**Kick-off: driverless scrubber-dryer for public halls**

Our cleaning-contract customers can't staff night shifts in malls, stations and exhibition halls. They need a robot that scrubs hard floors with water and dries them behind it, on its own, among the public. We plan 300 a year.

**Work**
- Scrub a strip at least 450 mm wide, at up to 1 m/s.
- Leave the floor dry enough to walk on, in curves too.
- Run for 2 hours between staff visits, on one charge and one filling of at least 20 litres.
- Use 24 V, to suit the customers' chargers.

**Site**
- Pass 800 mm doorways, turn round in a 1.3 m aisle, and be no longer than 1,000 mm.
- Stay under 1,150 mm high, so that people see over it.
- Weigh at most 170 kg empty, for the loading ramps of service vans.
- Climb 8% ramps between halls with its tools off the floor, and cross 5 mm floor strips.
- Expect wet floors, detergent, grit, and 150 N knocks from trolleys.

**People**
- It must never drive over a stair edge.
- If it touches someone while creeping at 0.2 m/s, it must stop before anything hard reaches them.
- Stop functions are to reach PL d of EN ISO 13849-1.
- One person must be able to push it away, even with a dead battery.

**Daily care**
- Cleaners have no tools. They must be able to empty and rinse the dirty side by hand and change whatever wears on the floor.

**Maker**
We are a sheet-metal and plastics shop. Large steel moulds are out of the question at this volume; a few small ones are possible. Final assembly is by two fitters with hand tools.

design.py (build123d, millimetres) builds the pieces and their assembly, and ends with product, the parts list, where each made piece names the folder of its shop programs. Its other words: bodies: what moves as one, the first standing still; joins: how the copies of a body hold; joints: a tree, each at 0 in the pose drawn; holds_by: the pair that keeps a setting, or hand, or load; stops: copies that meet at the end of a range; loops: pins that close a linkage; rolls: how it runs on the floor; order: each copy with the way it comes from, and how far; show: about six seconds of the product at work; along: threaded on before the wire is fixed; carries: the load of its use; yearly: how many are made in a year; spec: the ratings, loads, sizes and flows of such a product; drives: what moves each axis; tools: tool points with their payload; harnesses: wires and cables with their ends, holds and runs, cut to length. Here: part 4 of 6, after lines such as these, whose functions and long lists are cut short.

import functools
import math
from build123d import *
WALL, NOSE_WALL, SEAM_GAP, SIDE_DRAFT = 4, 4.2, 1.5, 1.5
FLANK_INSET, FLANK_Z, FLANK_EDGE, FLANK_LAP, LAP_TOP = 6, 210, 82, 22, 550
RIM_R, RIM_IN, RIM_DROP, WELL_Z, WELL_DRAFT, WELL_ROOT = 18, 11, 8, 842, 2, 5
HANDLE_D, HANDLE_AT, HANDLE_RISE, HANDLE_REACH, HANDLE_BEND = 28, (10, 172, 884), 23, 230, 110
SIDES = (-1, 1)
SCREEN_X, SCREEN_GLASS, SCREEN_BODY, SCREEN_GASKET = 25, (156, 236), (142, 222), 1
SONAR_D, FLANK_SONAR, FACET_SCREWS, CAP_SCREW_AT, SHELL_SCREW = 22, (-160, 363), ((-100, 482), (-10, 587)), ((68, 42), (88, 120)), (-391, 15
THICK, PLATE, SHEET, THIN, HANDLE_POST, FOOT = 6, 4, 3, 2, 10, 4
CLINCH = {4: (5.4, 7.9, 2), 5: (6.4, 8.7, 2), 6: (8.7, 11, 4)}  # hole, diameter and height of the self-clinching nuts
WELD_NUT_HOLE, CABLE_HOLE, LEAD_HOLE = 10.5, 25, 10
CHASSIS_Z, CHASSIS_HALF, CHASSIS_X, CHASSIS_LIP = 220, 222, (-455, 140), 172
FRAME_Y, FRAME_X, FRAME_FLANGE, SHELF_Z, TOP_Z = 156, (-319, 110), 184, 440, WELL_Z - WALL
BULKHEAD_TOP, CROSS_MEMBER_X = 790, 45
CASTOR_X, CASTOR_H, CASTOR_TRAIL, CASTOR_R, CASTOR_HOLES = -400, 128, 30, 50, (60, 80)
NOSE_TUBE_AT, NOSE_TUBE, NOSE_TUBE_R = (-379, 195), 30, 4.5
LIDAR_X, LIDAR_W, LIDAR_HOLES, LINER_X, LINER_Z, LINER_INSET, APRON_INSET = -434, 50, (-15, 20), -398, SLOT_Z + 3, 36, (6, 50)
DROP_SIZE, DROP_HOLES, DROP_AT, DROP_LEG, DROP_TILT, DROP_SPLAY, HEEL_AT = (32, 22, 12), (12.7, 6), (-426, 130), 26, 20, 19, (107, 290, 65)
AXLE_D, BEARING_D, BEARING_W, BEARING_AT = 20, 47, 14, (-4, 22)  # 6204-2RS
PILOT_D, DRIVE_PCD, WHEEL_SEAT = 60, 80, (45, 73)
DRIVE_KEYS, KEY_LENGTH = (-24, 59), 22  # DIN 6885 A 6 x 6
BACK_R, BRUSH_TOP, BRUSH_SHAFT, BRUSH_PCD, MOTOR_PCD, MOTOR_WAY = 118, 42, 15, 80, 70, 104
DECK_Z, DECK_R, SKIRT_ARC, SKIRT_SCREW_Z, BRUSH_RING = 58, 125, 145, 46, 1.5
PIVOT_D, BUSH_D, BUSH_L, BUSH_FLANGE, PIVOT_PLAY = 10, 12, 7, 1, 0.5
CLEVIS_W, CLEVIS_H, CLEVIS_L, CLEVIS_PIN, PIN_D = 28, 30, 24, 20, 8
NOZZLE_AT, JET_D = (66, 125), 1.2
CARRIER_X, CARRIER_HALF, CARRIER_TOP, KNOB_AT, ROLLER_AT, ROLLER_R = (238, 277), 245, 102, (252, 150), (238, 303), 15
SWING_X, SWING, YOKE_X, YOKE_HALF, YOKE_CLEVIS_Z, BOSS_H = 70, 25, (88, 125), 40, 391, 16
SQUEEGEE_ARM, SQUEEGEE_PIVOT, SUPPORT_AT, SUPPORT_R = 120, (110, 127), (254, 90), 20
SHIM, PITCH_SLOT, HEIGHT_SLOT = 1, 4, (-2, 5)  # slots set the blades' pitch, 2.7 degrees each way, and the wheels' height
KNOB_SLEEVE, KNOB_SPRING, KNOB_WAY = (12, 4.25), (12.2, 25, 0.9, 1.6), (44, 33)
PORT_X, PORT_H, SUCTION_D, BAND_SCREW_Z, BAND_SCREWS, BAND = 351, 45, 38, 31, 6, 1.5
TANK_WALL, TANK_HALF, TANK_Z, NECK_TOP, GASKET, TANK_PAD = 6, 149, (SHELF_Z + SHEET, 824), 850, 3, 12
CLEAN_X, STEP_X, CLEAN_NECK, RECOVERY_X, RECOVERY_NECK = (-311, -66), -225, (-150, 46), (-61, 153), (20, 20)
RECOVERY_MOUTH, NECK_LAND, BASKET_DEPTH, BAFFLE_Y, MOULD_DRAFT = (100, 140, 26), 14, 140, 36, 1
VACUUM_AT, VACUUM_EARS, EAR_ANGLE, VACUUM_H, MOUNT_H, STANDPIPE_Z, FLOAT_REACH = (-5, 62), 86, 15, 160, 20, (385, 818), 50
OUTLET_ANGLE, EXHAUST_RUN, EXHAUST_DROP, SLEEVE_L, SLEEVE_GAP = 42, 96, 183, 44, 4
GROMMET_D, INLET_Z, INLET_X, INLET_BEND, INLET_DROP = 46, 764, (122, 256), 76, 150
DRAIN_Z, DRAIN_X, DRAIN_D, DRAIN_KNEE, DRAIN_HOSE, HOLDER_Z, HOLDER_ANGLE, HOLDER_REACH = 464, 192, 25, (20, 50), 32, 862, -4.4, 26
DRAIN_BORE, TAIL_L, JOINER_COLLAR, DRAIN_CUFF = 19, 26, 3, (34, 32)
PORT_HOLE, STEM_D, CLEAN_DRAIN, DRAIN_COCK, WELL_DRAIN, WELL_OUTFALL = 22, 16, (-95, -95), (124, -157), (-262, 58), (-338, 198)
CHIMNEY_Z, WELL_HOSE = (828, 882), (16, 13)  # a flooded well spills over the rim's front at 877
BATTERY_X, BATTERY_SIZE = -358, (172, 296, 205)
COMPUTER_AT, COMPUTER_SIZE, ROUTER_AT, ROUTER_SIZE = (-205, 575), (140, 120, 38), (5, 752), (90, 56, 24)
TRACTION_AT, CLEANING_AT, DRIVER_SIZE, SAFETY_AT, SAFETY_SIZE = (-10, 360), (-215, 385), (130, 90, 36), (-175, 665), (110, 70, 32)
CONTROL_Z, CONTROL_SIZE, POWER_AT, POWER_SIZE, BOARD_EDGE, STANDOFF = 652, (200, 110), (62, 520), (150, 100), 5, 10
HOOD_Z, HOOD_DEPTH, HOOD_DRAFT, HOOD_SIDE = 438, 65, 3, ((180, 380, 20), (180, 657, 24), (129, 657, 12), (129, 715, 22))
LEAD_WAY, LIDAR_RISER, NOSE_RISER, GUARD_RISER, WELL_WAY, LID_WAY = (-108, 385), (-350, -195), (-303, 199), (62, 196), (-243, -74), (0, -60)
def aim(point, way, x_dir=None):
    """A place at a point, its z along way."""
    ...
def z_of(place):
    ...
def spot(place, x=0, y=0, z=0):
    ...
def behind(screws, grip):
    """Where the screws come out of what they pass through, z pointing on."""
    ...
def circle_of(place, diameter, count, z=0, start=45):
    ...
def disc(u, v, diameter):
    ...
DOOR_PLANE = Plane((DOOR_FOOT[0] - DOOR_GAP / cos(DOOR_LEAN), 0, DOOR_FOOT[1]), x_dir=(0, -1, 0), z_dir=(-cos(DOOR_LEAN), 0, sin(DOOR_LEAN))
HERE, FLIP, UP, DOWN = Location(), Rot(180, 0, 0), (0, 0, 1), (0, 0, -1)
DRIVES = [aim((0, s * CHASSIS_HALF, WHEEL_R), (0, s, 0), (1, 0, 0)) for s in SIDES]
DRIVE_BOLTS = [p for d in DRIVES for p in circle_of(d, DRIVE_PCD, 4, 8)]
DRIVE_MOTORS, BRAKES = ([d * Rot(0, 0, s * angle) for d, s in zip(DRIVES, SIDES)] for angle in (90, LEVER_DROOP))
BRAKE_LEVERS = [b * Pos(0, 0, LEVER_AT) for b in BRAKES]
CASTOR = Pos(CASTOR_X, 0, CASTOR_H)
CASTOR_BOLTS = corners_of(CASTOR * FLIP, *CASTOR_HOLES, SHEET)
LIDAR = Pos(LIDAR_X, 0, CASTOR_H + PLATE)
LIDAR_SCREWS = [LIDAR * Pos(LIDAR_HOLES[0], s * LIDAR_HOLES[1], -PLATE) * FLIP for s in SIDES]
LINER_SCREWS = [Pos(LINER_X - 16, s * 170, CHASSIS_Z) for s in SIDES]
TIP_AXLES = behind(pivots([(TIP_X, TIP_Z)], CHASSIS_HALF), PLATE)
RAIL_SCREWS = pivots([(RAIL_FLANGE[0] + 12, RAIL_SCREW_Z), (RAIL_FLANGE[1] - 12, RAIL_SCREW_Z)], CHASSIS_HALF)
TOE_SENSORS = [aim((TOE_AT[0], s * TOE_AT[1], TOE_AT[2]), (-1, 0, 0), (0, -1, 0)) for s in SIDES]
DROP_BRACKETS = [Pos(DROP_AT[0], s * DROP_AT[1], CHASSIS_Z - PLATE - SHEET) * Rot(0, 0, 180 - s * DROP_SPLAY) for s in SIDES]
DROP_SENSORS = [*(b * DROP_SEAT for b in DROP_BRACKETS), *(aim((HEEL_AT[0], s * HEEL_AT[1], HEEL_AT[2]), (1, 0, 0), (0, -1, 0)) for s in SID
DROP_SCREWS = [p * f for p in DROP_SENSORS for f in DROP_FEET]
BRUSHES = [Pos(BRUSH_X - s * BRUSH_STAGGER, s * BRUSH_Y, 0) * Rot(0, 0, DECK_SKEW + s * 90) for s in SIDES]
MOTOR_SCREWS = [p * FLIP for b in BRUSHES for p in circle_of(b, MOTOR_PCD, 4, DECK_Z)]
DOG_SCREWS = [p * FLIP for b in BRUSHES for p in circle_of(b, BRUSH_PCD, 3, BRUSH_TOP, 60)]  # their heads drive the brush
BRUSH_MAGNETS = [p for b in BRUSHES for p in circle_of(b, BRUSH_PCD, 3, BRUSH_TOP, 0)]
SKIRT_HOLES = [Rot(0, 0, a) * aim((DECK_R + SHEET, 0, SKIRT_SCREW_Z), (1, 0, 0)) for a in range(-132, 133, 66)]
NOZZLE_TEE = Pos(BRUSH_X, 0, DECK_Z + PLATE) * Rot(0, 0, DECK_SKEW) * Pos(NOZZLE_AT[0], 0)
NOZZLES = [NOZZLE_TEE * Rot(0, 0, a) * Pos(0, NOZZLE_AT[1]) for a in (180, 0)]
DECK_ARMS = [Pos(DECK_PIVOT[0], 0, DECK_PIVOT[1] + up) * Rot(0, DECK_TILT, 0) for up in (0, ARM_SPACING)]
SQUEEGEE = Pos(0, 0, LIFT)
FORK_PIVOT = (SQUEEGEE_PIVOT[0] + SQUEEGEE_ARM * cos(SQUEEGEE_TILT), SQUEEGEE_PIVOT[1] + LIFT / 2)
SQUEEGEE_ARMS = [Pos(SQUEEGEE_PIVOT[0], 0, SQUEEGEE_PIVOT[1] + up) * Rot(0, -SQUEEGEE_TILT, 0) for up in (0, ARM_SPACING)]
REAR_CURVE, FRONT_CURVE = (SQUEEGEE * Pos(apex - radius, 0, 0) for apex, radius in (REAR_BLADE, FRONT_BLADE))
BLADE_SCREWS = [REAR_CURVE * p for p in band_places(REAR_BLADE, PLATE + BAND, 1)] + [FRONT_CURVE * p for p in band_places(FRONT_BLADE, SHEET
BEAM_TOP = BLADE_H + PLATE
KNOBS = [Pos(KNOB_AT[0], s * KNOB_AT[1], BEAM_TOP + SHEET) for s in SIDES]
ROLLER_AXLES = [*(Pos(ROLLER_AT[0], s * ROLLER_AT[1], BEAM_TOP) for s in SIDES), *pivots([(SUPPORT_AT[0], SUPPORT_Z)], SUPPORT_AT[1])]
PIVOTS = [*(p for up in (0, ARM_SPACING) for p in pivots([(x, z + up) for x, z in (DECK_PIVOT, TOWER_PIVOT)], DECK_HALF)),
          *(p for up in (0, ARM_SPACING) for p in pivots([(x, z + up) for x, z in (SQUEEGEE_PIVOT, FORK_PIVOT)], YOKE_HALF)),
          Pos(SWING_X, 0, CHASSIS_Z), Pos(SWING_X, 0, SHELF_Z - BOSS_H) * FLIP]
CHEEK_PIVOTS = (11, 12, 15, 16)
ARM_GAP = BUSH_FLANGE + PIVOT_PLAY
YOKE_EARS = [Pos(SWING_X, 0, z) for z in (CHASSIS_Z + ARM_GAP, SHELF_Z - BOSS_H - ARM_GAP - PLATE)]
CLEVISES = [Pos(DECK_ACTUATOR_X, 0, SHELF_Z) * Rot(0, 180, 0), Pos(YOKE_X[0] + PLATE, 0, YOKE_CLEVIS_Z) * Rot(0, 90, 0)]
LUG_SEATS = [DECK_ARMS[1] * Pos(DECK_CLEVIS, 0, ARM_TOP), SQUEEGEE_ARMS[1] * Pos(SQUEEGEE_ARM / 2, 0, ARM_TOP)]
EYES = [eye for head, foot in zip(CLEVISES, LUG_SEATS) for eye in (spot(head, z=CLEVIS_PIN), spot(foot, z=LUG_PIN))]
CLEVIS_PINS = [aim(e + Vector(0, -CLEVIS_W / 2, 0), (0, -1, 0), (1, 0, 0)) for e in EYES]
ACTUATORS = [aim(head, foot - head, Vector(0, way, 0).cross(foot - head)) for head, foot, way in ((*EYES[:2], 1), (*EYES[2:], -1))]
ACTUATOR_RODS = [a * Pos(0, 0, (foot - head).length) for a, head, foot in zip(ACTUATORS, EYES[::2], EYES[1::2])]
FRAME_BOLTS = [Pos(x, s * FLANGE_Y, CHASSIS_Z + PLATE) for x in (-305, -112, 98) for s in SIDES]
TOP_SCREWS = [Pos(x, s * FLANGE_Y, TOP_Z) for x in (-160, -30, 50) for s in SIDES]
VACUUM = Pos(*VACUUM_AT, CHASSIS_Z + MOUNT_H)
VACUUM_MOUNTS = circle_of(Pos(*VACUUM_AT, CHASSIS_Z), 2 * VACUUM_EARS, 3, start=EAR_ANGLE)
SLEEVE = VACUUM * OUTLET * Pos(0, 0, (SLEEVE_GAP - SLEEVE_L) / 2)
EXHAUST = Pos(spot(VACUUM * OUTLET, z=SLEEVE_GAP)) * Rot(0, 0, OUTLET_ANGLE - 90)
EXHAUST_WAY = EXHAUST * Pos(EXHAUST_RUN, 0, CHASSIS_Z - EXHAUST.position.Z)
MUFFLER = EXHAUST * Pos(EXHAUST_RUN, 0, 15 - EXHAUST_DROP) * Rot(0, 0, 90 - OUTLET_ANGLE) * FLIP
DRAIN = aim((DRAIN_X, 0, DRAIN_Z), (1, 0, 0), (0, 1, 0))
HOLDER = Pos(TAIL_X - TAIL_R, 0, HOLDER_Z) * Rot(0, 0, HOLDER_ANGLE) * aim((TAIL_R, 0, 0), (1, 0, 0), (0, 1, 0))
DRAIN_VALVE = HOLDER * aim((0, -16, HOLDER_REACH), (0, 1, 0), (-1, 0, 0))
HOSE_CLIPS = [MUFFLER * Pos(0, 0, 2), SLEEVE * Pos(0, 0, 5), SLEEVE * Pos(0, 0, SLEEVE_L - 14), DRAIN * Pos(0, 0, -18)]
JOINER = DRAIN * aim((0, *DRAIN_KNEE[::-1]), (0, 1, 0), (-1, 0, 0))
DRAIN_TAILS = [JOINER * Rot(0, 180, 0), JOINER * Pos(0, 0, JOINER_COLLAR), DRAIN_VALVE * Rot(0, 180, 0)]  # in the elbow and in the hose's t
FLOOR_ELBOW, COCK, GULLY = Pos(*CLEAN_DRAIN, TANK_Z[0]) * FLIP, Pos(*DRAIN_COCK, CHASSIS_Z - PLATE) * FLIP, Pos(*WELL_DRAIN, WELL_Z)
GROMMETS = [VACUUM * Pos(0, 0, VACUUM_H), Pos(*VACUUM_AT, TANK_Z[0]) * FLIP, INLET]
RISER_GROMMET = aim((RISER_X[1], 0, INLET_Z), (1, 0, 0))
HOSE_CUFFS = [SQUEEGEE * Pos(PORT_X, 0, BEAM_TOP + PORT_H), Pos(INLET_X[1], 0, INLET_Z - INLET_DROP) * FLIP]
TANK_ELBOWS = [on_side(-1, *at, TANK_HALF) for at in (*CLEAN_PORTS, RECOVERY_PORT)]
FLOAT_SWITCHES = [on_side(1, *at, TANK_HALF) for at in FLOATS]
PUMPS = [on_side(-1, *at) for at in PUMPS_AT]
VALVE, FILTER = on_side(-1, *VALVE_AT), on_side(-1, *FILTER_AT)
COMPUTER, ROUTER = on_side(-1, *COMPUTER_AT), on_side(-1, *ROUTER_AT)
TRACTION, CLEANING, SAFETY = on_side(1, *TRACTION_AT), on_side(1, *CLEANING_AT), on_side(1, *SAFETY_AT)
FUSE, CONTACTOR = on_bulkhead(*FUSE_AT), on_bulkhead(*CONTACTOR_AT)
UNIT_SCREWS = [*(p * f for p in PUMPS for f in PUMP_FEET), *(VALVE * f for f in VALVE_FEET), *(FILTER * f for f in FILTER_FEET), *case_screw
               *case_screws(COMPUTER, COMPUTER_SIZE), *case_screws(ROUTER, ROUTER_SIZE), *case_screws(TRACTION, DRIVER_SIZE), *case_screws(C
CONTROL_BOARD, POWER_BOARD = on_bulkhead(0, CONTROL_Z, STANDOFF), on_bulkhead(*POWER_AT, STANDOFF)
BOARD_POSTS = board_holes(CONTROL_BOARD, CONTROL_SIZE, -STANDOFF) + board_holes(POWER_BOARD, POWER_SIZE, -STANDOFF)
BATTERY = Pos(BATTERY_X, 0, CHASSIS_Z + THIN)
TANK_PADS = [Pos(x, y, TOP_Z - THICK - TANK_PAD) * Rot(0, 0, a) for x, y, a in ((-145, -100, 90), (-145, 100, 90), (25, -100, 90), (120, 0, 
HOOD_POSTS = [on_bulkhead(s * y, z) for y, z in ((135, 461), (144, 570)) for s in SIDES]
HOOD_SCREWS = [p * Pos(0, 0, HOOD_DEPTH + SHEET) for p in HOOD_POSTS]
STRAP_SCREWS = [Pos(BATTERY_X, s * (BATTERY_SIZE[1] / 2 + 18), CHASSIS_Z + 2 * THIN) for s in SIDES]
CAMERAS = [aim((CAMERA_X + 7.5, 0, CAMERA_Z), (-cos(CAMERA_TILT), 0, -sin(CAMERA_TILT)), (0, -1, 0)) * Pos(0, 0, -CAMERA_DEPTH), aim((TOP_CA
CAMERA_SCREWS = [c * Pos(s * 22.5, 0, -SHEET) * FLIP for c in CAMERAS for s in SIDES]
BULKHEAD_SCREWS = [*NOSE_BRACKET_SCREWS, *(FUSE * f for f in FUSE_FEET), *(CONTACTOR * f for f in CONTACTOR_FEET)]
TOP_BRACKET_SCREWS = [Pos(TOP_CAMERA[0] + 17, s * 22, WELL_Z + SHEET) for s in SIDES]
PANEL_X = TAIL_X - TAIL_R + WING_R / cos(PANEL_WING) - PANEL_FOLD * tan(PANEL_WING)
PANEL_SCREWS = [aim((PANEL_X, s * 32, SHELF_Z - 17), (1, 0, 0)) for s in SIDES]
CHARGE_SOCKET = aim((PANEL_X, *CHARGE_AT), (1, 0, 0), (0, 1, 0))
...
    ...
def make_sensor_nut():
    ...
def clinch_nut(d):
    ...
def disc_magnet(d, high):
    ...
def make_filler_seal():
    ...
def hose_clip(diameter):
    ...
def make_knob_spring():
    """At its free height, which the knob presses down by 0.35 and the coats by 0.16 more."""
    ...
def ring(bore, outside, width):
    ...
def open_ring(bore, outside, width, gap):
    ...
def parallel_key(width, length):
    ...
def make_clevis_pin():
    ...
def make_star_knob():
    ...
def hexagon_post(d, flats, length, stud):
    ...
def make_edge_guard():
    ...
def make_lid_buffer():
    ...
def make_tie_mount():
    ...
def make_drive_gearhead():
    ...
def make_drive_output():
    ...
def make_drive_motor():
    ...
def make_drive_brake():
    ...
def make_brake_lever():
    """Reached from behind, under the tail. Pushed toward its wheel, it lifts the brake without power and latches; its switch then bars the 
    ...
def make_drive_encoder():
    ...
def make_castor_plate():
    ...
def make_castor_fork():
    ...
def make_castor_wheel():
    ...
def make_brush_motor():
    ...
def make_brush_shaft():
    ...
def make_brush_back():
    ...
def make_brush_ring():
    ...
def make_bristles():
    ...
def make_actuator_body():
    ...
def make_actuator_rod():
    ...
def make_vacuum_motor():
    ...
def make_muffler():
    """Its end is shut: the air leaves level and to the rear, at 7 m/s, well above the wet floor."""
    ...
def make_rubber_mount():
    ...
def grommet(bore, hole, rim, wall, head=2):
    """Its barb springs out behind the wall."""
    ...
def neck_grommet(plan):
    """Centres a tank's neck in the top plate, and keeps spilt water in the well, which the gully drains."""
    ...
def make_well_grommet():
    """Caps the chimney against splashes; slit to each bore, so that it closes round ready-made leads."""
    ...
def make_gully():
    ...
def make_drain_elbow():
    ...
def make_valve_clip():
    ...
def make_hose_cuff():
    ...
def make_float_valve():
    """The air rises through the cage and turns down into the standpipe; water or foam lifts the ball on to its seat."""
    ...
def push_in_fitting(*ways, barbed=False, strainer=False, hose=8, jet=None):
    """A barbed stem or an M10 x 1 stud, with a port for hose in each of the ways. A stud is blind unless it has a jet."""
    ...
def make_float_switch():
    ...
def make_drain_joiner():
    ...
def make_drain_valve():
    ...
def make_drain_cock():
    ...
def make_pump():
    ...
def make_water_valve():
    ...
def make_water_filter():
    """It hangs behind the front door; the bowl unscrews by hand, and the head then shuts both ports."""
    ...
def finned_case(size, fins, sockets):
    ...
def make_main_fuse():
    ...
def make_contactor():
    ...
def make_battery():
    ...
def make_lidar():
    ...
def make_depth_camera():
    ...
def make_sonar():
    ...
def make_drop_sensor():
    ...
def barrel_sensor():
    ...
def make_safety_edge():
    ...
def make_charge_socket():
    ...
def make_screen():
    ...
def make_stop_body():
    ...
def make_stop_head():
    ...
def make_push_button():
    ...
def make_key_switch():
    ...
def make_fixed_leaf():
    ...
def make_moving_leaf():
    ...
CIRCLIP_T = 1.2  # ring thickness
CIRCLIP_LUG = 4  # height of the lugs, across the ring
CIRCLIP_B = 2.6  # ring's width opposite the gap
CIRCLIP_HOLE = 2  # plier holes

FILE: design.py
CIRCLIP_WIDE = 4  # width of a lug, along the ring
CIRCLIP_GROOVE = 19  # groove diameter
CIRCLIP_GAP = 3.6  # gap between the lugs, fitted


def make_axle_circlip():
    inner = CIRCLIP_GROOVE / 2  # it sits on the groove's floor
    across = CIRCLIP_GAP / 2 + CIRCLIP_WIDE / 2  # from the middle to a plier hole
    with BuildPart() as ring:
        with BuildSketch() as flat:
            with Locations((0, 0.2 * CIRCLIP_B)):
                Circle(inner + 0.8 * CIRCLIP_B)  # off centre: the ring thins towards its lugs
            with Locations((-across, -0.6 * inner), (across, -0.6 * inner)):
                Rectangle(CIRCLIP_WIDE, inner + CIRCLIP_LUG, align=(Align.CENTER, Align.MAX))
            Circle(inner + CIRCLIP_LUG, mode=Mode.INTERSECT)
            Circle(inner, mode=Mode.SUBTRACT)
            Rectangle(CIRCLIP_GAP, inner + 2 * CIRCLIP_LUG, align=(Align.CENTER, Align.MAX), mode=Mode.SUBTRACT)
            fillet(flat.vertices(), 0.15 * CIRCLIP_B)
            down = math.sqrt((inner + CIRCLIP_LUG - CIRCLIP_HOLE) ** 2 - across**2)
            with Locations((-across, -down), (across, -down)):
                Circle(CIRCLIP_HOLE / 2, mode=Mode.SUBTRACT)  # for the pliers
        extrude(amount=CIRCLIP_T)
    return ring.part


BUSH_RIM, BUSH_LEAD_IN = 18, 0.8


def make_pivot_bush():
    with BuildPart() as bush:
        with Locations((0, 0, BUSH_FLANGE - BUSH_L)):
            Cylinder(BUSH_D / 2, BUSH_L, align=(Align.CENTER, Align.CENTER, Align.MIN))
        chamfer(bush.edges().filter_by(GeomType.CIRCLE).sort_by(Axis.Z)[0], BUSH_LEAD_IN, BUSH_LEAD_IN * math.tan(math.radians(30)), reference=bush.faces().filter_by(GeomType.CYLINDER)[0])
        Cylinder(BUSH_RIM / 2, BUSH_FLANGE, align=(Align.CENTER, Align.CENTER, Align.MIN))
        Cylinder(PIVOT_D / 2, 3 * BUSH_L, mode=Mode.SUBTRACT)
        rims = bush.edges().filter_by(GeomType.CIRCLE)
        chamfer(rims.group_by(Axis.Z)[-1].sort_by(SortBy.RADIUS)[0], 0.3 * BUSH_FLANGE)
        fillet(rims.group_by(Axis.Z)[-1].sort_by(SortBy.RADIUS)[-1], 0.2 * BUSH_FLANGE)
    return bush.part


if __name__ == "__main__":
    housing, axle, wheel_hub, tyre = make_bearing_housing(), make_axle(), make_wheel_hub(), make_tyre()
    gearhead, drive_output, drive_motor, brake, encoder = make_drive_gearhead(), make_drive_output(), make_drive_motor(), make_drive_brake(), make_drive_encoder()
    deck_rim, skirt, brush_motor, brush_shaft, brush_hub, brush_back, bristles = make_deck_rim(), make_splash_skirt(), make_brush_motor(), make_brush_shaft(), make_brush_hub(), make_brush_back(), make_bristles()
    deck_arm, squeegee_arm, clevis, actuator, actuator_rod = make_deck_arm(), make_squeegee_arm(), make_clevis(), make_actuator_body(), make_actuator_rod()
    wheel_tab, end_roller, support_wheel, knob = make_wheel_tab(), make_end_roller(), make_support_wheel(), make_star_knob()
    lower_tab, upper_tab, strike, handle_post, handle_plug, lid_pillar = make_lower_flank_tab(), make_upper_flank_tab(), make_door_strike(), make_handle_post(), make_handle_plug(), make_lid_pillar()
    pump, float_switch, camera, standoff, fixed_leaf, moving_leaf = make_pump(), make_float_switch(), make_depth_camera(), hexagon_post(3, 5.5, STANDOFF, SHEET), make_fixed_leaf(), make_moving_leaf()
    elbow, bush, tie_mount, slotted_lug, yoke_ear = push_in_fitting((0, -1), barbed=True, strainer=True), make_pivot_bush(), make_tie_mount(), make_slotted_lug(), make_yoke_ear()
    assembly = Compound(children=[
        HERE * make_chassis(),  # Chassis-1
        Pos(CROSS_MEMBER_X, 0) * make_cross_member(),  # Cross member-1
        Pos(NOSE_TUBE_AT[0], 0, NOSE_TUBE_AT[1]) * make_nose_tube(),  # Nose tube-1
        HERE * make_nose_bracket(),  # Nose bracket-1
        *[Pos(STRIKE_X, m.position.Y, CHASSIS_Z) * strike for m in MAGNETS[2:]],  # Door strike
        *[p * make_weld_nut() for p in FRAME_NUTS],  # Frame nut
        *[p * clinch_nut(4) for _, p in CLINCH_NUTS[4]],  # Clinch nut M4
        *[p * clinch_nut(5) for _, p in CLINCH_NUTS[5]],  # Clinch nut M5
        *[p * clinch_nut(6) for _, p in CLINCH_NUTS[6]],  # Clinch nut M6
        *[d * housing for d in DRIVES],  # Bearing housing
        *[d * Pos(0, 0, z) * ring(29.2, BEARING_D, BEARING_W) for d in DRIVES for z in BEARING_AT],  # Bearing outer ring
        *[d * Pos(0, 0, z) * ring(AXLE_D, 28.6, BEARING_W) for d in DRIVES for z in BEARING_AT],  # Bearing inner ring

        *[d * Pos(0, 0, 37) * ring(25, BEARING_D, 7) for d in DRIVES],  # Shaft seal
        *[d * axle for d in DRIVES],  # Axle
        *[d * Pos(0, 0, -5.25) * make_axle_circlip() for d in DRIVES],  # Axle circlip
        *[d * Pos(AXLE_D / 2 - 3.5, 0, z) * parallel_key(6, KEY_LENGTH) for d in DRIVES for z in DRIVE_KEYS],  # Axle key
        *[d * gearhead for d in DRIVES],  # Drive gearhead
        *[d * drive_output for d in DRIVES],  # Drive output
        *[d * drive_motor for d in DRIVE_MOTORS],  # Drive motor
        *[d * brake for d in BRAKES],  # Drive brake
        *[p * make_brake_lever() for p in BRAKE_LEVERS],  # Brake lever
        *[d * encoder for d in DRIVES],  # Drive encoder
        *[p * cap_screw(8, 25) for p in DRIVE_BOLTS],  # Drive bolt
        *[d * wheel_hub for d in DRIVES],  # Wheel hub
        *[d * tyre for d in DRIVES],  # Tyre
        *[d * Pos(0, 0, WHEEL_SEAT[1]) * ring(8.4, 30, 3) for d in DRIVES],  # Wheel washer
        *[d * Pos(0, 0, WHEEL_SEAT[1] + 3) * button_screw(8, 16) for d in DRIVES],  # Wheel screw
        CASTOR * make_castor_plate(),  # Castor plate-1
        CASTOR * make_castor_fork(),  # Castor fork-1
        aim((CASTOR_X + CASTOR_TRAIL, 0, CASTOR_R), (0, 1, 0)) * make_castor_wheel(),  # Castor wheel-1
        *[p * cap_screw(8, 20) for p in CASTOR_BOLTS],  # Castor bolt
        *[p * Pos(0, 0, -SHEET - PLATE) * FLIP * hexagon_nut(8, locking=True) for p in CASTOR_BOLTS],  # Castor nut
        *[p * make_tip_wheel() for p in TIP_AXLES],  # Tip wheel
        *[p * shoulder_screw(PIVOT_D, 16) for p in TIP_AXLES],  # Tip screw
        *[p * hexagon_nut(8, locking=True) for p in behind(TIP_AXLES, PLATE)],  # Tip nut
        HERE * make_bumper_rail(),  # Bumper rail-1
        HERE * make_safety_edge(),  # Safety edge-1
        *[p * button_screw(6, 12) for p in RAIL_SCREWS],  # Rail screw
        *[p * make_sensor_bracket() for p in TOE_SENSORS],  # Sensor bracket
        *[p * make_drop_bracket() for p in DROP_BRACKETS],  # Drop bracket
        *[Pos(HEEL_AT[0] - SHEET / 2, 0) * Rot(0, 0, a) * make_heel_bracket() for a in (180, 0)],  # Heel bracket
        *[p * make_drop_sensor() for p in DROP_SENSORS],  # Drop sensor
        *[p * button_screw(3, 8) for p in DROP_SCREWS],  # Drop screw
        *[p * barrel_sensor() for p in TOE_SENSORS],  # Toe sensor
        *[p * make_sensor_nut() for p in behind(TOE_SENSORS, SHEET)],  # Sensor nut

        HERE * make_deck_plate(),  # Deck plate-1
        HERE * make_deck_tower(),  # Deck tower-1
        *[b * deck_rim for b in BRUSHES],  # Deck rim
        *[b * skirt for b in BRUSHES],  # Splash skirt
        *[b * p * button_screw(4, 8) for b in BRUSHES for p in SKIRT_HOLES],  # Skirt screw
        *[b * Pos(0, 0, DECK_Z + PLATE) * brush_motor for b in BRUSHES],  # Brush motor
        *[b * brush_shaft for b in BRUSHES],  # Brush shaft
        *[p * button_screw(6, 12) for p in MOTOR_SCREWS],  # Motor screw
        *[b * Pos(BRUSH_SHAFT / 2 - 3, 0, 44) * parallel_key(5, 20) for b in BRUSHES],  # Brush key
        *[b * brush_hub for b in BRUSHES],  # Brush hub
        *[b * Pos(0, 0, 28) * ring(6.4, 24, 2) for b in BRUSHES],  # Hub washer
        *[b * Pos(0, 0, 28) * FLIP * button_screw(6, 12) for b in BRUSHES],  # Hub screw
        *[b * brush_back for b in BRUSHES],  # Brush back
        *[b * bristles for b in BRUSHES],  # Bristles
        *[b * make_brush_ring() for b in BRUSHES],  # Brush ring
        *[p * cap_screw(6, 8) for p in DOG_SCREWS],  # Dog screw
        *[p * disc_magnet(12, 3) for p in BRUSH_MAGNETS],  # Brush magnet
        *[p * push_in_fitting((0, -1), jet=JET_D) for p in NOZZLES],  # Nozzle elbow
        NOZZLE_TEE * push_in_fitting((0, -1), (0, 1), (1, 0)),  # Nozzle branch-1
        *[a * deck_arm for a in DECK_ARMS],  # Deck arm
        *[a * squeegee_arm for a in SQUEEGEE_ARMS],  # Squeegee arm
        *[p * Pos(0, 0, ARM_GAP) * FLIP * bush for p in PIVOTS],  # Pivot bush
        *[p * shoulder_screw(PIVOT_D, BUSH_L + 1) for p in PIVOTS[:-1]],  # Pivot screw
        *[p * make_square_nut() for p in behind(PIVOTS[:2], PLATE)],  # Nose nut
        *[p * Pos(0, 0, -PLATE - SHIM * (n in CHEEK_PIVOTS)) * FLIP * hexagon_nut(8) for n, p in enumerate(PIVOTS[2:-1], 3)],  # Pivot nut
        *[PIVOTS[n - 1] * FLIP * ring(8.1, 14, SHIM) for n in CHEEK_PIVOTS],  # Cheek shim
        *[c * clevis for c in CLEVISES],  # Clevis
        *[p * Pos(0, s * (CLEVIS_W - SHEET) / 2) * slotted_lug for p in LUG_SEATS for s in SIDES],  # Slotted lug
        *[p * make_clevis_pin() for p in CLEVIS_PINS],  # Clevis pin
        *[p * Pos(0, 0, -CLEVIS_W - 1.02) * open_ring(6, 12, 0.7, 5) for p in CLEVIS_PINS],  # Pin clip
        *[a * actuator for a in ACTUATORS],  # Actuator body
        *[a * actuator_rod for a in ACTUATOR_RODS],  # Actuator rod

        HERE * make_yoke(),  # Yoke-1
        *[p * yoke_ear for p in YOKE_EARS],  # Yoke ear
        SQUEEGEE * make_carrier(),  # Carrier-1
        *[SQUEEGEE * Pos(FORK_PIVOT[0], s * (YOKE_HALF - SHIM - PLATE / 2)) * make_carrier_cheek() for s in SIDES],  # Carrier cheek
        SQUEEGEE * aim((CARRIER_X[0] + 16, PLATE + SHIM - YOKE_HALF, BEAM_TOP + 27), (0, 1, 0)) * make_carrier_tube(),  # Carrier tube-1
        *[SQUEEGEE * Pos(SUPPORT_AT[0], s * (SUPPORT_AT[1] - SHIM - PLATE / 2)) * wheel_tab for s in SIDES],  # Wheel tab
        SQUEEGEE * make_squeegee_beam(),  # Squeegee beam-1
        SQUEEGEE * Pos(PORT_X, 0, BEAM_TOP) * make_suction_port(),  # Suction port-1
        REAR_CURVE * make_rear_web(),  # Rear web-1
        REAR_CURVE * make_rear_blade(),  # Rear blade-1
        REAR_CURVE * make_rear_band(),  # Rear band-1
        FRONT_CURVE * make_front_web(),  # Front web-1
        FRONT_CURVE * make_front_blade(),  # Front blade-1
        FRONT_CURVE * make_front_band(),  # Front band-1
        *[p * make_thumb_screw() for p in BLADE_SCREWS],  # Blade screw
        *[SQUEEGEE * p * end_roller for p in ROLLER_AXLES[:2]],  # End roller
        *[SQUEEGEE * p * support_wheel for p in ROLLER_AXLES[2:]],  # Support wheel
        *[SQUEEGEE * p * shoulder_screw(8, 16) for p in ROLLER_AXLES],  # Roller screw
        *[SQUEEGEE * p * hexagon_nut(6) for p in behind(ROLLER_AXLES[:2], PLATE) + behind(ROLLER_AXLES[2:], SHIM + PLATE)],  # Roller nut
        *[SQUEEGEE * p * FLIP * ring(6.1, 12, SHIM) for p in ROLLER_AXLES[2:]],  # Wheel shim
        *[SQUEEGEE * p * Pos(0, 0, -SHEET) * make_knob_sleeve() for p in KNOBS],  # Knob sleeve
        *[SQUEEGEE * p * make_knob_spring() for p in KNOBS],  # Knob spring
        *[SQUEEGEE * p * Pos(0, 0, KNOB_SLEEVE[1] - SHEET) * knob for p in KNOBS],  # Star knob
        *[SQUEEGEE * p * make_weld_nut() for p in KNOB_NUTS],  # Knob nut

        HERE * make_left_frame_side(),  # Left frame side-1
        HERE * make_right_frame_side(),  # Right frame side-1
        HERE * make_tank_shelf(),  # Tank shelf-1
        HERE * make_bulkhead(),  # Bulkhead-1
        Pos(SWING_X, 0, SHELF_Z - BOSS_H) * make_swing_boss(),  # Swing boss-1
        *[Pos(FACET_SCREWS[0][0], 0) * Rot(0, 0, a) * lower_tab for a in (180, 0)],  # Lower flank tab
        *[Pos(FACET_SCREWS[1][0], 0) * Rot(0, 0, a) * upper_tab for a in (180, 0)],  # Upper flank tab
        *[p * button_screw(8, 16) for p in FRAME_BOLTS],  # Frame bolt
        HERE * make_top_plate(),  # Top plate-1
        *[p * button_screw(6, 16) for p in TOP_SCREWS],  # Top screw
        *[p * handle_post for p in HANDLE_FEET],  # Handle post
        Pos(HANDLE_AT[0], 0, HANDLE_AT[2]) * Rot(0, -HANDLE_RISE, 0) * make_handle(),  # Handle-1
        *[p * handle_plug for p in HANDLE_FEET],  # Handle plug
        *[p * cap_screw(10, 25) for p in behind(HANDLE_FEET, 3 + HANDLE_POST)],  # Handle bolt

        *[p * make_rubber_mount() for p in VACUUM_MOUNTS],  # Rubber mount
        VACUUM * make_vacuum_motor(),  # Vacuum motor-1
        *[p * Pos(0, 0, MOUNT_H + PLATE) * button_screw(6, 10) for p in VACUUM_MOUNTS],  # Mount screw
        MUFFLER * make_muffler(),  # Muffler-1
        EXHAUST * make_exhaust_pipe(),  # Exhaust pipe-1
        SLEEVE * ring(SUCTION_D - 1, 46, SLEEVE_L),  # Exhaust sleeve-1
        EXHAUST_WAY * grommet(SUCTION_D - 1, GROMMET_D, 54, PLATE, 3),  # Exhaust grommet-1
        *[p * hose_clip(46) for p in HOSE_CLIPS],  # Hose clip
        HERE * make_clean_tank(),  # Clean tank-1
        HERE * make_recovery_tank(),  # Recovery tank-1
        *[p * make_tank_pad() for p in TANK_PADS],  # Tank pad
        *[p * grommet(SUCTION_D - 1, GROMMET_D, 56, TANK_WALL, 3) for p in (*GROMMETS, RISER_GROMMET)],  # Pipe grommet
        Pos(*VACUUM_AT, STANDPIPE_Z[0]) * make_standpipe(),  # Standpipe-1
        Pos(*VACUUM_AT, STANDPIPE_Z[1]) * make_float_valve(),  # Float valve-1
        Pos(0, 0, INLET_Z) * make_inlet_pipe(),  # Inlet pipe-1
        HERE * make_inlet_riser(),  # Inlet riser-1
        Pos(PANEL_X, 0, INLET_Z) * make_inlet_flange(),  # Inlet flange-1
        *[p * button_screw(5, 10) for p in INLET_SCREWS],  # Inlet screw
        *[p * make_hose_cuff() for p in HOSE_CUFFS],  # Hose cuff
        Pos(CLEAN_NECK[0], 0, WELL_Z) * neck_grommet(lambda grow: disc(0, 0, 2 * (CLEAN_NECK[1] + grow))),  # Clean neck grommet-1
        Pos(0, 0, WELL_Z) * neck_grommet(lambda grow: recovery_mouth(NECK_LAND + grow)),  # Recovery neck grommet-1
        Pos(CLEAN_NECK[0], 0, NECK_TOP) * make_filler_cap(),  # Filler cap-1
        Pos(CLEAN_NECK[0], 0, NECK_TOP - 3) * make_filler_seal(),  # Filler seal-1
        Pos(0, 0, NECK_TOP + GASKET) * make_debris_basket(),  # Debris basket-1
        *[Pos(0, 0, NECK_TOP + z) * make_cover_gasket() for z in (0, GASKET + THIN)],  # Cover gasket
        Pos(0, 0, NECK_TOP + 2 * GASKET + THIN) * make_tank_cover(),  # Tank cover-1
        DRAIN * make_drain_elbow(),  # Drain elbow-1
        JOINER * make_drain_joiner(),  # Drain joiner-1
        *[p * ring(DRAIN_D, *DRAIN_CUFF) for p in DRAIN_TAILS[1:]],  # Drain cuff
        *[p * Pos(0, 0, 6) * hose_clip(DRAIN_CUFF[0]) for p in DRAIN_TAILS],  # Drain clip
        DRAIN_VALVE * make_drain_valve(),  # Drain valve-1
        HOLDER * make_valve_clip(),  # Valve clip-1
        HOLDER * Pos(0, 0, 0.6) * button_screw(4.2, 13),  # Clip screw-1
        FLOOR_ELBOW * push_in_fitting((0, 1), barbed=True, hose=12),  # Floor elbow-1
        COCK * make_drain_cock(),  # Drain cock-1
        GULLY * make_gully(),  # Gully-1
        *[p * grommet(STEM_D - 0.8, PORT_HOLE, 27, TANK_WALL) for p in (*TANK_ELBOWS, *FLOAT_SWITCHES, FLOOR_ELBOW)],  # Tank bush
        *[p * elbow for p in TANK_ELBOWS],  # Tank elbow
        *[p * float_switch for p in FLOAT_SWITCHES],  # Float switch
        *[p * pump for p in PUMPS],  # Pump
        VALVE * make_water_valve(),  # Water valve-1
        FILTER * make_water_filter(),  # Water filter-1

        Pos(BATTERY_X, 0, CHASSIS_Z) * make_battery_tray(),  # Battery tray-1
        BATTERY * make_battery(),  # Battery-1
        BATTERY * Pos(0, 0, BATTERY_SIZE[2]) * make_rubber_pad(),  # Rubber pad-1
        BATTERY * make_battery_strap(),  # Battery strap-1
        *[p * button_screw(6, 12) for p in STRAP_SCREWS],  # Strap screw
        FUSE * make_main_fuse(),  # Main fuse-1
        CONTACTOR * make_contactor(),  # Contactor-1
        COMPUTER * finned_case(COMPUTER_SIZE, 13, COMPUTER_SOCKETS),  # Computer-1
        ROUTER * finned_case(ROUTER_SIZE, 0, ROUTER_SOCKETS),  # Router-1
        TRACTION * finned_case(DRIVER_SIZE, 12, TRACTION_SOCKETS),  # Traction driver-1
        CLEANING * finned_case(DRIVER_SIZE, 12, CLEANING_SOCKETS),  # Cleaning driver-1
        SAFETY * finned_case(SAFETY_SIZE, 0, SAFETY_SOCKETS),  # Safety relay-1
        *[p * button_screw(4, 8) for p in UNIT_SCREWS],  # Unit screw
        *[p * standoff for p in BOARD_POSTS],  # Standoff
        CONTROL_BOARD * make_control_board(),  # Control board-1
        POWER_BOARD * make_power_board(),  # Power board-1
        *[p * Pos(0, 0, STANDOFF + 1.6) * button_screw(3, 6) for p in BOARD_POSTS],  # Board screw
        *[p * hexagon_post(4, 7, HOOD_DEPTH, PLATE) for p in HOOD_POSTS],  # Hood post
        HERE * make_electrics_hood(),  # Electrics hood-1
        *[p * button_screw(4, 8) for p in HOOD_SCREWS],  # Hood screw
        LIDAR * make_lidar(),  # Lidar-1
        *[p * button_screw(3, 8) for p in LIDAR_SCREWS],  # Lidar screw
        HERE * make_slot_liner(),  # Slot liner-1
        *[Pos(0, 0, LINER_Z - THIN / 2) * p * make_slot_apron() for p in (FLIP, HERE)],  # Slot apron
        *[p * button_screw(5, 10) for p in LINER_SCREWS],  # Liner screw
        *[c * camera for c in CAMERAS],  # Depth camera
        HERE * make_nose_camera_bracket(),  # Nose camera bracket-1
        HERE * make_top_camera_bracket(),  # Top camera bracket-1
        *[p * button_screw(3, 6) for p in CAMERA_SCREWS],  # Camera screw
        *[p * button_screw(4, 8) for p in BULKHEAD_SCREWS],  # Bulkhead screw
        *[p * make_sonar() for p in SONARS],  # Ultrasonic sensor
        CHARGE_SOCKET * make_charge_socket(),  # Charge socket-1
        *[p * Pos(0, 0, -wall - 5) * ring(SONAR_D, 29, 5) for p, wall in zip((*SONARS, CHARGE_SOCKET), (WALL, WALL, SHEET, SHEET, SHEET))],  # Panel nut
        *[p * tie_mount for p in TIES.values()],  # Tie mount
        *[p * make_edge_guard() for p in EDGE_GUARDS],  # Edge guard
        *[p * grommet(20, CABLE_HOLE, 30, PLATE) for p in CABLE_GROMMETS],  # Cable grommet
        *[p * grommet(7, LEAD_HOLE, 14, PLATE) for p in LEAD_GROMMETS],  # Lead grommet
        Pos(*WELL_WAY, WELL_Z) * grommet(SUCTION_D - 1, GROMMET_D, 54, WALL + THICK, 3),  # Chimney grommet-1
        Pos(*WELL_WAY, CHIMNEY_Z[0]) * make_well_chimney(),  # Well chimney-1
        GLAND * make_well_grommet(),  # Well grommet-1

        HERE * make_front_shell(),  # Front shell-1
        DOOR_PLANE.location * make_front_door(),  # Front door-1
        HERE * make_rear_collar(),  # Rear collar-1
        HERE * make_top_rim(),  # Top rim-1
        HERE * make_left_flank(),  # Left flank-1
        HERE * make_right_flank(),  # Right flank-1
        HERE * make_rear_panel(),  # Rear panel-1
        HERE * make_left_wheel_cover(),  # Left wheel cover-1
        HERE * make_right_wheel_cover(),  # Right wheel cover-1
        HERE * make_left_wheel_cap(),  # Left wheel cap-1
        HERE * make_right_wheel_cap(),  # Right wheel cap-1
        HERE * make_left_cover_bracket(),  # Left cover bracket-1
        HERE * make_right_cover_bracket(),  # Right cover bracket-1
        HERE * make_left_cover_lug(),  # Left cover lug-1
        HERE * make_right_cover_lug(),  # Right cover lug-1
        *[p * ring(6.4, 18, 1.6) for p in COVER_LUG_SCREWS],  # Cover lug washer
        *[p * Pos(0, 0, 1.6) * button_screw(6, 20) for p in COVER_LUG_SCREWS],  # Cover lug screw
        HERE * make_left_shell_block(),  # Left shell block-1
        HERE * make_right_shell_block(),  # Right shell block-1
        HERE * make_left_shell_lug(),  # Left shell lug-1
        HERE * make_right_shell_lug(),  # Right shell lug-1
        HERE * make_collar_lug(),  # Collar lug-1
        HERE * make_left_door_post(),  # Left door post-1
        HERE * make_right_door_post(),  # Right door post-1
        HERE * make_left_door_foot(),  # Left door foot-1
        HERE * make_right_door_foot(),  # Right door foot-1
        *[p * disc_magnet(MAGNET_D, MAGNET_H) for p in MAGNETS],  # Door magnet
        *[p * button_screw(6, 12) for p in COVER_SCREWS],  # Cover screw
        *[p * button_screw(5, 10) for p in CAP_SCREWS],  # Cap screw
        *[p * button_screw(5, 10) for p in PANEL_SCREWS],  # Panel screw
        *[p * button_screw(5, 10) for p in FLANK_SCREWS],  # Flank screw
        *[p * button_screw(4, 12) for p in BLOCK_SCREWS],  # Block screw

        *[p * button_screw(4.2, 16) for p in shell_screws()],  # Shell screw
        *[p * button_screw(4, 12) for p in LUG_SCREWS],  # Lug screw
        *[p * button_screw(5, 14) for p in COLLAR_SCREWS],  # Collar screw
        *[p * button_screw(5, 10) for p in WELL_SCREWS],  # Well screw

        *[p * make_lid_buffer() for p in LID_BUFFERS],  # Lid buffer
        HERE * make_hinge_post(),  # Hinge post-1
        *[p * button_screw(5, 14) for p in (*POST_SCREWS, *TOP_BRACKET_SCREWS)],  # Post screw
        *[p * fixed_leaf for p in HINGES],  # Fixed leaf
        *[p * moving_leaf for p in HINGES],  # Moving leaf
        *[p * button_screw(4, 16) for p in HINGE_SCREWS[:4]],  # Hinge screw
        *[p * button_screw(4, 10) for p in HINGE_SCREWS[4:]],  # Leaf screw
        HERE * make_console(),  # Console-1
        LID * make_lid_floor(),  # Lid floor-1
        *[LID * p * lid_pillar for p in LID_PILLARS],  # Lid pillar
        *[LID * p * Pos(0, 0, -SHEET) * FLIP * button_screw(4.2, 16) for p in LID_PILLARS],  # Pillar screw
        LID * Pos(SCREEN_X, 0) * make_screen_gasket(),  # Screen gasket-1
        SCREEN * make_screen(),  # Touch screen-1
        STOP_BUTTON * make_stop_body(),  # Emergency stop body-1
        STOP_BUTTON * make_stop_head(),  # Emergency stop head-1
        LID * KEY_SWITCH * make_key_switch(),  # Key switch-1
        *[p * ring(22, 29, 5) for p in (STOP_BUTTON * Pos(0, 0, -WALL - 5), LID * KEY_SWITCH * Pos(0, 0, -SHEET - 5))],  # Switch nut
        *[p * make_push_button() for p in PUSH_BUTTONS],  # Push button
        *[p * Pos(0, 0, -WALL - 3) * ring(19, 25, 3) for p in PUSH_BUTTONS],  # Button nut
    ])


def each(name, *numbers):
    return [f"{name}-{n}" for n in numbers or (1, 2)]


def one(*names):
    return [f"{name}-1" for name in names]


def made(material, finish, *names):
    return {name: {"folder": name.lower().replace(" ", "_"), "material": material, "finish": finish} for name in names}


def standard(size, *names, finish="stainless steel"):
    lock = " with nylon lock patch" if size.startswith(("ISO7380", "ISO4762")) else ""
    return {name: {"bought": size + lock, "finish": finish} for name in names}


def unit(what, material, finish, grams, *threads):
    return {"bought": what, "material": material, "finish": finish, "grams": grams, **({"threads": list(threads)} if threads else {})}


def thread(d, pitch, start, end, male=True, at=HERE):
    return {"male": male, "d": d, "pitch": pitch, "from": list(spot(at, z=start)), "to": list(spot(at, z=end))}


def put(copies, way=None, travel=40, **more):
    return {"put": [copies] if isinstance(copies, str) else copies, **({"from": list(way), "travel": travel} if way is not None else {}), **more}


def fit(name, places, numbers=None, travel=30, back=False):
    """Steps that bring each copy in along its own axis."""
    ways = {}
    for n in numbers or range(1, len(places) + 1):
        ways.setdefault(tuple(round(v * (-1 if back else 1), 5) + 0 for v in z_of(places[n - 1])), []).append(f"{name}-{n}")
    return [put(copies, way, travel) for way, copies in ways.items()]


def mount(name):
    return f"Tie mount-{list(TIES).index(name) + 1}"


def stick_mounts(*hosts):
    return fit("Tie mount", list(TIES.values()), [list(TIES).index(name) + 1 for host, places in MOUNTS.items() if host.rpartition("-")[0] in hosts for name in places])


def group(name, *steps):
    return {"group": name, "steps": list(steps)}


def clinch(host):
    return [step for d, nuts in CLINCH_NUTS.items() for n, (sheet, _) in enumerate(nuts, 1) if sheet == host for step in fit(f"Clinch nut M{d}", [p for _, p in nuts], [n], 8)]


def with_nuts(host, way, travel=40):
    """Its nuts are pressed in before it is fitted."""
    return [group(f"{host} with nuts", put(host), *clinch(host)), put(f"@{host} with nuts", way, travel)]


def hinge(name, on, moves, at, axis=(0, 1, 0), **more):
    return {"name": name, "type": "hinge", "on": on, "moves": moves, "at": list(at), "axis": list(axis), **more}


def lift_bodies(tool, k):
    """Arms and actuator of the deck (k = 0) or the squeegee (k = 1)."""
    arm = f"{tool.capitalize()} arm"
    return {f"{tool} lower arm": [f"{arm}-1", *each("Pivot bush", *range(8 * k + 1, 8 * k + 5))],
            f"{tool} upper arm": [f"{arm}-2", *each("Pivot bush", *range(8 * k + 5, 8 * k + 9)), *each("Slotted lug", 2 * k + 1, 2 * k + 2), f"Clevis pin-{2 * k + 2}", f"Pin clip-{2 * k + 2}"],
            f"{tool} actuator": [f"Actuator body-{k + 1}"], f"{tool} rod": [f"Actuator rod-{k + 1}"]}


def lift_joints(tool, k, base, arms, length, stroke):
    return [hinge(f"{tool} lower arm", base, f"{tool} lower arm", arms[0].position), hinge(f"{tool} upper arm", base, f"{tool} upper arm", arms[1].position),
            hinge(f"{tool} level", f"{tool} lower arm", tool, spot(arms[0], length)), hinge(f"{tool} actuator", base, f"{tool} actuator", EYES[2 * k]),
            {"name": f"{tool} lift", "type": "slide", "on": f"{tool} actuator", "moves": f"{tool} rod", "at": list(EYES[2 * k + 1]), "axis": list(z_of(ACTUATORS[k])), "range": sorted((0, round(stroke, 1)))}]


def lift_loops(tool, k, arms, length):
    return [{"between": [f"{tool} upper arm", tool], "at": list(spot(arms[1], length)), "axis": [0, 1, 0]},
            {"between": [f"{tool} rod", f"{tool} upper arm"], "at": list(EYES[2 * k + 1]), "axis": [0, 1, 0]}]


def drive_steps(n):
    out, inner, outer = z_of(DRIVES[n - 1]), 2 * n - 1, 2 * n
    return [group(f"wheel bearing {n}", put(f"Bearing housing-{n}"), put([f"Bearing outer ring-{inner}", f"Bearing inner ring-{inner}"], -out),
                  put([f"Bearing outer ring-{outer}", f"Bearing inner ring-{outer}"], out), put(f"Axle-{n}", out, 100), put(f"Axle circlip-{n}", -out),
                  put(f"Shaft seal-{n}", out), put(each("Axle key", inner, outer), REAR, 10)),
            put([*(f"Drive {part}-{n}" for part in ("gearhead", "output", "motor", "brake", "encoder")), f"Brake lever-{n}"], DOWN, 150), put(f"@wheel bearing {n}", out, 60),
            *fit("Drive bolt", DRIVE_BOLTS, range(4 * n - 3, 4 * n + 1)),
            group(f"wheel {n}", put(f"Wheel hub-{n}"), put(f"Tyre-{n}", out, 70)), put(f"@wheel {n}", out, 80), put(f"Wheel washer-{n}", out), put(f"Wheel screw-{n}", out)]


def arm_steps(name, n, first, way, *lugs):
    pins = range(first, first + 4)
    return [group(f"{name} {n}", put(f"{name}-{n}"), *(put(f"Slotted lug-{k}", UP) for k in lugs), *fit("Pivot bush", PIVOTS, pins, 12, back=True)),
            put(f"@{name} {n}", way, 200)]


def pin_steps(*numbers):
    return [*fit("Pivot screw", PIVOTS, numbers), *fit("Pivot nut", PIVOTS[2:], [n - 2 for n in numbers], 14, back=True)]


def pins(*numbers):
    """The first two pivots go into nuts that are welded to the nose bracket."""
    return [*each("Pivot screw", *numbers), *each("Pivot nut", *(n - 2 for n in numbers))]


def side_steps(side, n):
    out = z_of(DRIVES[n - 1])
    return [group(f"{side} cover", put(f"{side} wheel cover-1"), *with_nuts(f"{side} cover bracket-1", -out, 120), put(f"{side} cover lug-1", -out, 120), put(f"{side} wheel cap-1", out, 120),
                  put(each("Cap screw", 2 * n - 1, 2 * n), out)),
            put(f"@{side} cover", out, 150), put(f"Cover lug washer-{n}", UP), put([*each("Cover screw", 3 * n - 2, 3 * n - 1, 3 * n), f"Cover lug screw-{n}"], UP)]


def flank_steps(side, n):
    return [group(f"{side} flank", put(f"{side} flank-1"), *fit("Ultrasonic sensor", SONARS, [n]), *fit("Panel nut", SONARS, [n], back=True)),
            put(f"@{side} flank", path=[[FLANK_LAP + 4, 0, 0], [0, 250 * SIDES[n - 1], 0]]), *fit("Flank screw", FLANK_SCREWS, range(5 * n - 4, 5 * n + 1))]


FRONT, REAR, LEFT, RIGHT, LID_UP = (-1, 0, 0), (1, 0, 0), (0, -1, 0), (0, 1, 0), z_of(LID)
WHITE, BLACK, CHARCOAL, STEEL, STAINLESS = "#f1f1ec paint", "#1c1e21 paint", "#2e3236 paint", "mild steel S235", "stainless steel 304"
WHEEL_DRIVE = ("brushless servo gear motor 24 V 200 W 3000 rpm, planetary gearbox 28:1 with keyed hollow output 20, 15 N m, Hall sensors and encoder 1024 lines, "
               "spring brake 2 N m on the motor shaft with a latching hand release and its switch")
BRUSH_DRIVE = "brushless gear motor 24 V 150 W 3000 rpm, sealed planetary gearbox 11:1, keyed shaft 15"
ACTUATOR = "electric linear actuator 24 V, 750 N, 10 mm/s, stroke 50, self-locking, with end switches and potentiometer"
SWIVEL_CASTOR = "plate castor with 30 trail, 128 high, polyurethane wheel 100 x 32, 150 kg"
DISC_BRUSH = "disc scrubbing brush 250, nylon bristles on a polypropylene back with a steel ring for a magnetic hub"
STOP = "low-profile emergency stop button 22 mm, 40 mm head, twist release, 2 NC"
FRICTION_HINGE = "torque hinge 34 x 52 with a stop at 90 degrees, 4.5 N m, for M4"

PIECES = {
    **made("ABS", WHITE, "Front shell", "Front door", "Rear collar", "Top rim"),
    **made("ABS", BLACK, "Console", "Left flank", "Right flank"),
    **made("ABS", CHARCOAL, "Left wheel cover", "Right wheel cover", "Left wheel cap", "Right wheel cap"),
    **made("ABS", "black plastic", "Lid pillar", "Electrics hood"),
    **made("PA12", "black plastic", "Left cover lug", "Right cover lug", "Inlet riser"), **made("PP", "black plastic", "Debris basket", "Tank cover"),
    **made("PA12", "white plastic", "Left shell block", "Right shell block", "Left shell lug", "Right shell lug", "Collar lug", "Left door post", "Right door post", "Left door foot", "Right door foot"),
    **made(STEEL, BLACK, "Chassis", "Cross member", "Nose tube", "Nose bracket", "Heel bracket", "Door strike", "Left frame side", "Right frame side", "Tank shelf", "Bulkhead", "Lower flank tab", "Upper flank tab",
           "Top plate", "Handle post", "Handle", "Handle plug", "Rear panel", "Battery tray", "Battery strap", "Nose camera bracket", "Top camera bracket", "Hinge post", "Lid floor",
           "Bumper rail", "Sensor bracket", "Deck plate", "Deck tower", "Deck rim", "Deck arm", "Squeegee arm", "Clevis", "Slotted lug", "Yoke ear", "Carrier", "Carrier cheek", "Carrier tube", "Wheel tab"),
    **made("structural steel S355", BLACK, "Yoke", "Left cover bracket", "Right cover bracket"),
    **made(STEEL, WHITE, "Slot liner", "Drop bracket"), **made("rubber EPDM", "white rubber", "Slot apron"),
    **made(STAINLESS, BLACK, "Squeegee beam", "Suction port", "Rear web", "Front web", "Rear band", "Front band"),
    **made(STAINLESS, "stainless steel", "Axle", "Swing boss", "Standpipe", "Inlet pipe", "Inlet flange", "Exhaust pipe", "Well chimney", "Knob sleeve"),
    **made("aluminium 6061-T6", "aluminium", "Bearing housing", "Wheel hub", "Brush hub"),
    **made("rubber NR", "dark grey rubber", "Tyre", "Rear blade", "Front blade", "Splash skirt"),
    **made("rubber EPDM", "black rubber", "Screen gasket", "Rubber pad"),
    **made("foam", "black rubber", "Cover gasket", "Tank pad"),  # closed-cell EPDM
    **made("acetal (POM)", "black plastic", "End roller", "Support wheel", "Tip wheel", "Filler cap"),
    **made("FR4", "green", "Control board", "Power board"),
    **made("HDPE", "#b9c4cc plastic", "Clean tank"), **made("HDPE", "#6d747a plastic", "Recovery tank"),

    **standard("ISO4762 M8x25", "Drive bolt"), **standard("ISO4762 M8x20", "Castor bolt"), **standard("ISO4762 M10x25", "Handle bolt"), **standard("ISO4762 M6x8", "Dog screw"),
    **standard("ISO7380 M8x16", "Wheel screw", "Frame bolt"), **standard("ISO7380 M6x16", "Top screw"), **standard("ISO7380 M6x20", "Cover lug screw"),
    **standard("ISO7380 M6x12", "Motor screw", "Hub screw", "Strap screw", "Cover screw", "Rail screw"), **standard("ISO7380 M6x10", "Mount screw"),
    **standard("ISO7380 M5x14", "Collar screw", "Post screw"), **standard("ISO7380 M5x10", "Well screw", "Inlet screw", "Liner screw", "Cap screw", "Panel screw", "Flank screw"),
    **standard("ISO7380 M4x16", "Hinge screw"), **standard("ISO7380 M4x12", "Block screw", "Lug screw"), **standard("ISO7380 M4x10", "Leaf screw"),
    **standard("ISO7380 M4x8", "Unit screw", "Skirt screw", "Bulkhead screw", "Hood screw"),
    **standard("ISO7380 M3x8", "Lidar screw", "Drop screw"), **standard("ISO7380 M3x6", "Board screw", "Camera screw"), **standard("TAPPING 4.2x16", "Shell screw", "Pillar screw"),
    **standard("TAPPING 4.2x13", "Clip screw"),
    **standard("ISO7040 M8", "Castor nut", "Tip nut"), **standard("ISO4032 M8", "Pivot nut"), **standard("ISO4032 M6", "Roller nut"), **standard("DIN6799 6", "Pin clip"),
    **standard("MAGNET 12x3", "Brush magnet", "Door magnet"), **standard("ORING 59x3", "Filler seal", finish="black rubber"), **standard("BEARING 6204", "Bearing outer ring", "Bearing inner ring"),
    **{f"Clinch nut M{d}": {"bought": f"CLINCH M{d}", "finish": "zinc steel"} for d in CLINCH},
    **{name: unit(f"hexagon weld nut M8, DIN 929, {steel}", steel, steel, 5, thread(8, 1.25, -0.9, 5.6, False)) for name, steel in (("Frame nut", "steel"), ("Knob nut", "stainless steel"))},
    "Nose nut": unit("square weld nut M8, DIN 928", "steel", "steel", 7, thread(8, 1.25, 0, 6.5, False)),
    "Cover lug washer": unit("large washer 6.4 x 18 x 1.6, ISO 7093", "stainless steel", "stainless steel", 2.8),
    "Cheek shim": unit("shim washer 8 x 14 x 1, DIN 988", "stainless steel", "stainless steel", 0.8),
    "Wheel shim": unit("shim washer 6 x 12 x 1, DIN 988", "stainless steel", "stainless steel", 0.7),
    "Blade screw": unit("knurled thumb screw M4 x 10, low type, DIN 653", "stainless steel", "stainless steel", 6, thread(4, 0.7, 0, -10)),
    "Tip screw": unit("shoulder screw 10 x 16, M8, ISO 7379", "stainless steel", "stainless steel", 24, thread(8, 1.25, 0, -13)),
    "Shaft seal": unit("radial shaft seal 25 x 47 x 7, DIN 3760", "rubber NBR", "black rubber", 14),
    "Axle circlip": unit("shaft circlip DIN 471 20 x 1.2, groove 19 x 1.3", "spring steel", "blackened spring steel", 1.3),
    "Axle key": unit("parallel key A 6 x 6 x 22, DIN 6885", "steel", "steel", 6),
    "Brush key": unit("parallel key A 5 x 5 x 20, DIN 6885", "steel", "steel", 4),
    "Wheel washer": unit("shaft end washer 8.4 x 30 x 3", "stainless steel", "stainless steel", 15),
    "Hub washer": unit("shaft end washer 6.4 x 24 x 2", "stainless steel", "stainless steel", 7),
    "Pivot bush": unit("flanged plain bush 10 x 12 x 7, flange 18, plastic", "filled pa6 with solid lubricant", "dark grey plastic", 0.56),
    "Pivot screw": unit("shoulder screw 10 x 8, M8 with nylon lock patch", "stainless steel", "stainless steel", 19, thread(8, 1.25, 0, -13)),
    "Roller screw": unit("shoulder screw 8 x 16, M6 with nylon lock patch, ISO 7379", "stainless steel", "stainless steel", 13, thread(6, 1, 0, -11)),
    "Clevis pin": unit("grooved clevis pin 8 x 32, hardened", "zinc steel", "zinc steel", 16),
    "Star knob": unit("star knob 40, M8x16 stud, DIN 6336", "pa6", "black plastic", 30, thread(8, 1.25, 0, -16)),
    "Knob spring": {**unit("disc spring B 25, 25 x 12.2 x 0.9, free height 1.6, DIN 2093", "stainless spring steel 301", "stainless steel", 2.6), "flexible": True},
    "Tie mount": unit("self-adhesive cable tie mount 19 x 19", "pa6", "black plastic", 0.8),
    "Edge guard": unit("edge protector for 4 mm sheet, 60 long", "rubber EPDM", "black rubber", 3),
    "Lid buffer": unit("self-adhesive buffer 20 x 8", "rubber EPDM", "black rubber", 3),
    "Standoff": unit("hexagon standoff M3 x 10, male-female, stud 3", "brass", "brass", 2, thread(3, 0.5, 0, -SHEET), thread(3, 0.5, STANDOFF, 3, False)),
    "Hood post": unit("hexagon standoff M4 x 65, male-female, stud 4", "brass", "brass", 22, thread(4, 0.7, 0, -PLATE), thread(4, 0.7, HOOD_DEPTH, HOOD_DEPTH - 7, False)),
    "Drive gearhead": unit(WHEEL_DRIVE, "steel", "aluminium", 2500, *(thread(8, 1.25, 0, -18, False, p) for p in circle_of(HERE, DRIVE_PCD, 4, -PLATE))),
    "Drive output": unit(WHEEL_DRIVE, "steel", "steel", 170),
    "Drive motor": unit(WHEEL_DRIVE, "steel", "black paint", 2200),
    "Drive brake": unit(WHEEL_DRIVE, "steel", "zinc steel", 750),
    "Brake lever": unit(WHEEL_DRIVE, "steel", "zinc steel", 105),
    "Drive encoder": unit(WHEEL_DRIVE, "pa6", "black plastic", 80),
    "Castor plate": unit(SWIVEL_CASTOR, "zinc steel", "zinc steel", 295),
    "Castor fork": unit(SWIVEL_CASTOR, "zinc steel", "zinc steel", 304),
    "Castor wheel": unit(SWIVEL_CASTOR, "rubber", "grey", 198),
    "Brush motor": unit(BRUSH_DRIVE, "steel", "black paint", 3400, *(thread(6, 1, 0, -14, False, p) for p in circle_of(FLIP, MOTOR_PCD, 4))),
    "Brush shaft": unit(BRUSH_DRIVE, "steel", "steel", 115, thread(6, 1, 30.5, 47, False)),
    "Brush back": unit(DISC_BRUSH, "PP", "light grey plastic", 480),
    "Brush ring": unit(DISC_BRUSH, "stainless steel 430", "stainless steel", 72),
    "Bristles": unit(DISC_BRUSH, "nylon bristles", "#dcdcd4 plastic", 260),
    "Actuator body": unit(ACTUATOR, "aluminium and zinc", "aluminium", 700),
    "Actuator rod": unit(ACTUATOR, "stainless steel", "chrome", 220),
    "Vacuum motor": unit("brushless two-stage bypass vacuum motor 24 V 300 W, 12 kPa", "aluminium", "zinc steel", 2600),
    "Muffler": unit("foam-lined exhaust muffler 38 with a slit neck, a closed end and side slots", "PP", "black plastic", 140),
    "Hose clip": unit("worm-drive hose clip 32-50 x 9, DIN 3017", "stainless steel", "stainless steel", 19),
    "Drain clip": unit("worm-drive hose clip 25-40 x 9, DIN 3017", "stainless steel", "stainless steel", 16),
    "Exhaust sleeve": unit("straight hose coupler 38 x 44", "rubber EPDM", "black rubber", 30),
    "Rubber mount": unit("rubber buffer 20 x 20, M6 stud and M6 bush", "rubber NR", "black rubber", 18, thread(6, 1, 0, -10), thread(6, 1, MOUNT_H, MOUNT_H - 9, False)),
    **{name: unit("top-hat pipe grommet 38 x 46", "rubber EPDM", "black rubber", 11) for name in ("Pipe grommet", "Exhaust grommet")},
    "Tank bush": unit("top-hat pipe grommet 16 x 22", "rubber EPDM", "black rubber", 3),
    "Cable grommet": unit("rubber grommet for a 25 mm hole, 25 x 20, 4 mm panel", "rubber EPDM", "black rubber", 3),
    "Lead grommet": unit("slit rubber grommet for a 10 mm hole, 10 x 7, 3 to 4 mm panel", "rubber EPDM", "black rubber", 0.7),
    "Chimney grommet": unit("top-hat pipe grommet 38 x 46, 10 mm panel", "rubber EPDM", "black rubber", 14),
    "Well grommet": unit("split cable plug for a 35 mm bore, bores 9 and 4", "rubber EPDM", "black rubber", 12),
    "Clean neck grommet": unit("top-hat pipe grommet 92 x 102", "rubber EPDM", "black rubber", 18),
    "Recovery neck grommet": unit("top-hat sealing profile for a 10 mm panel, joined to a ring", "rubber EPDM", "black rubber", 35),
    "Hose cuff": unit("push-on cuff for 38 suction hose", "rubber EPDM", "black rubber", 30),
    "Float valve": unit("ball-float shut-off for a 38 standpipe, push-on, with a mesh cage", "PP", "white plastic", 85),
    "Drain elbow": unit("reducing hose elbow 38 to 25", "rubber EPDM", "black rubber", 70),
    "Drain joiner": unit("barbed straight joiner for 25 hose", "PP", "black plastic", 12),
    "Drain cuff": unit("soft end cuff 25 x 34 of the concertina drain hose, moulded on", "rubber EPDM", "black rubber", 15),
    "Drain valve": unit("ball valve 19 with a barbed tail for 25 hose", "PVC", "dark grey plastic", 70),
    "Valve clip": {**unit("spring tool clip 32-36", "stainless spring steel 301", "stainless steel", 9), "flexible": True},
    "Drain cock": unit("ball cock with an M18 x 1 stud, push-in 12", "acetal", "grey plastic", 35, thread(18, 1, 0, -6)),
    "Gully": unit("drain grommet for a 22 mm hole, with an elbow for 16 hose", "rubber EPDM", "black rubber", 12),
    "Floor elbow": unit("push-in elbow 12 with barbed stem 16", "acetal", "blue plastic", 14),
    "Tank elbow": unit("push-in elbow 8 with barbed stem 16 and a 0.3 mm mesh strainer", "acetal", "blue plastic", 15),
    **{name: unit(f"push-in {kind}", "acetal", "blue plastic", 9, thread(10, 1, 0, -6))
       for name, kind in (("Nozzle elbow", "elbow 8, M10 x 1, with a 1.2 mm jet"), ("Nozzle branch", "tee 8 on a blind M10 x 1 stud"))},
    "Float switch": unit("side-mounted reed float switch with barbed stem 16, fitted from outside", "PP", "white plastic", 16),
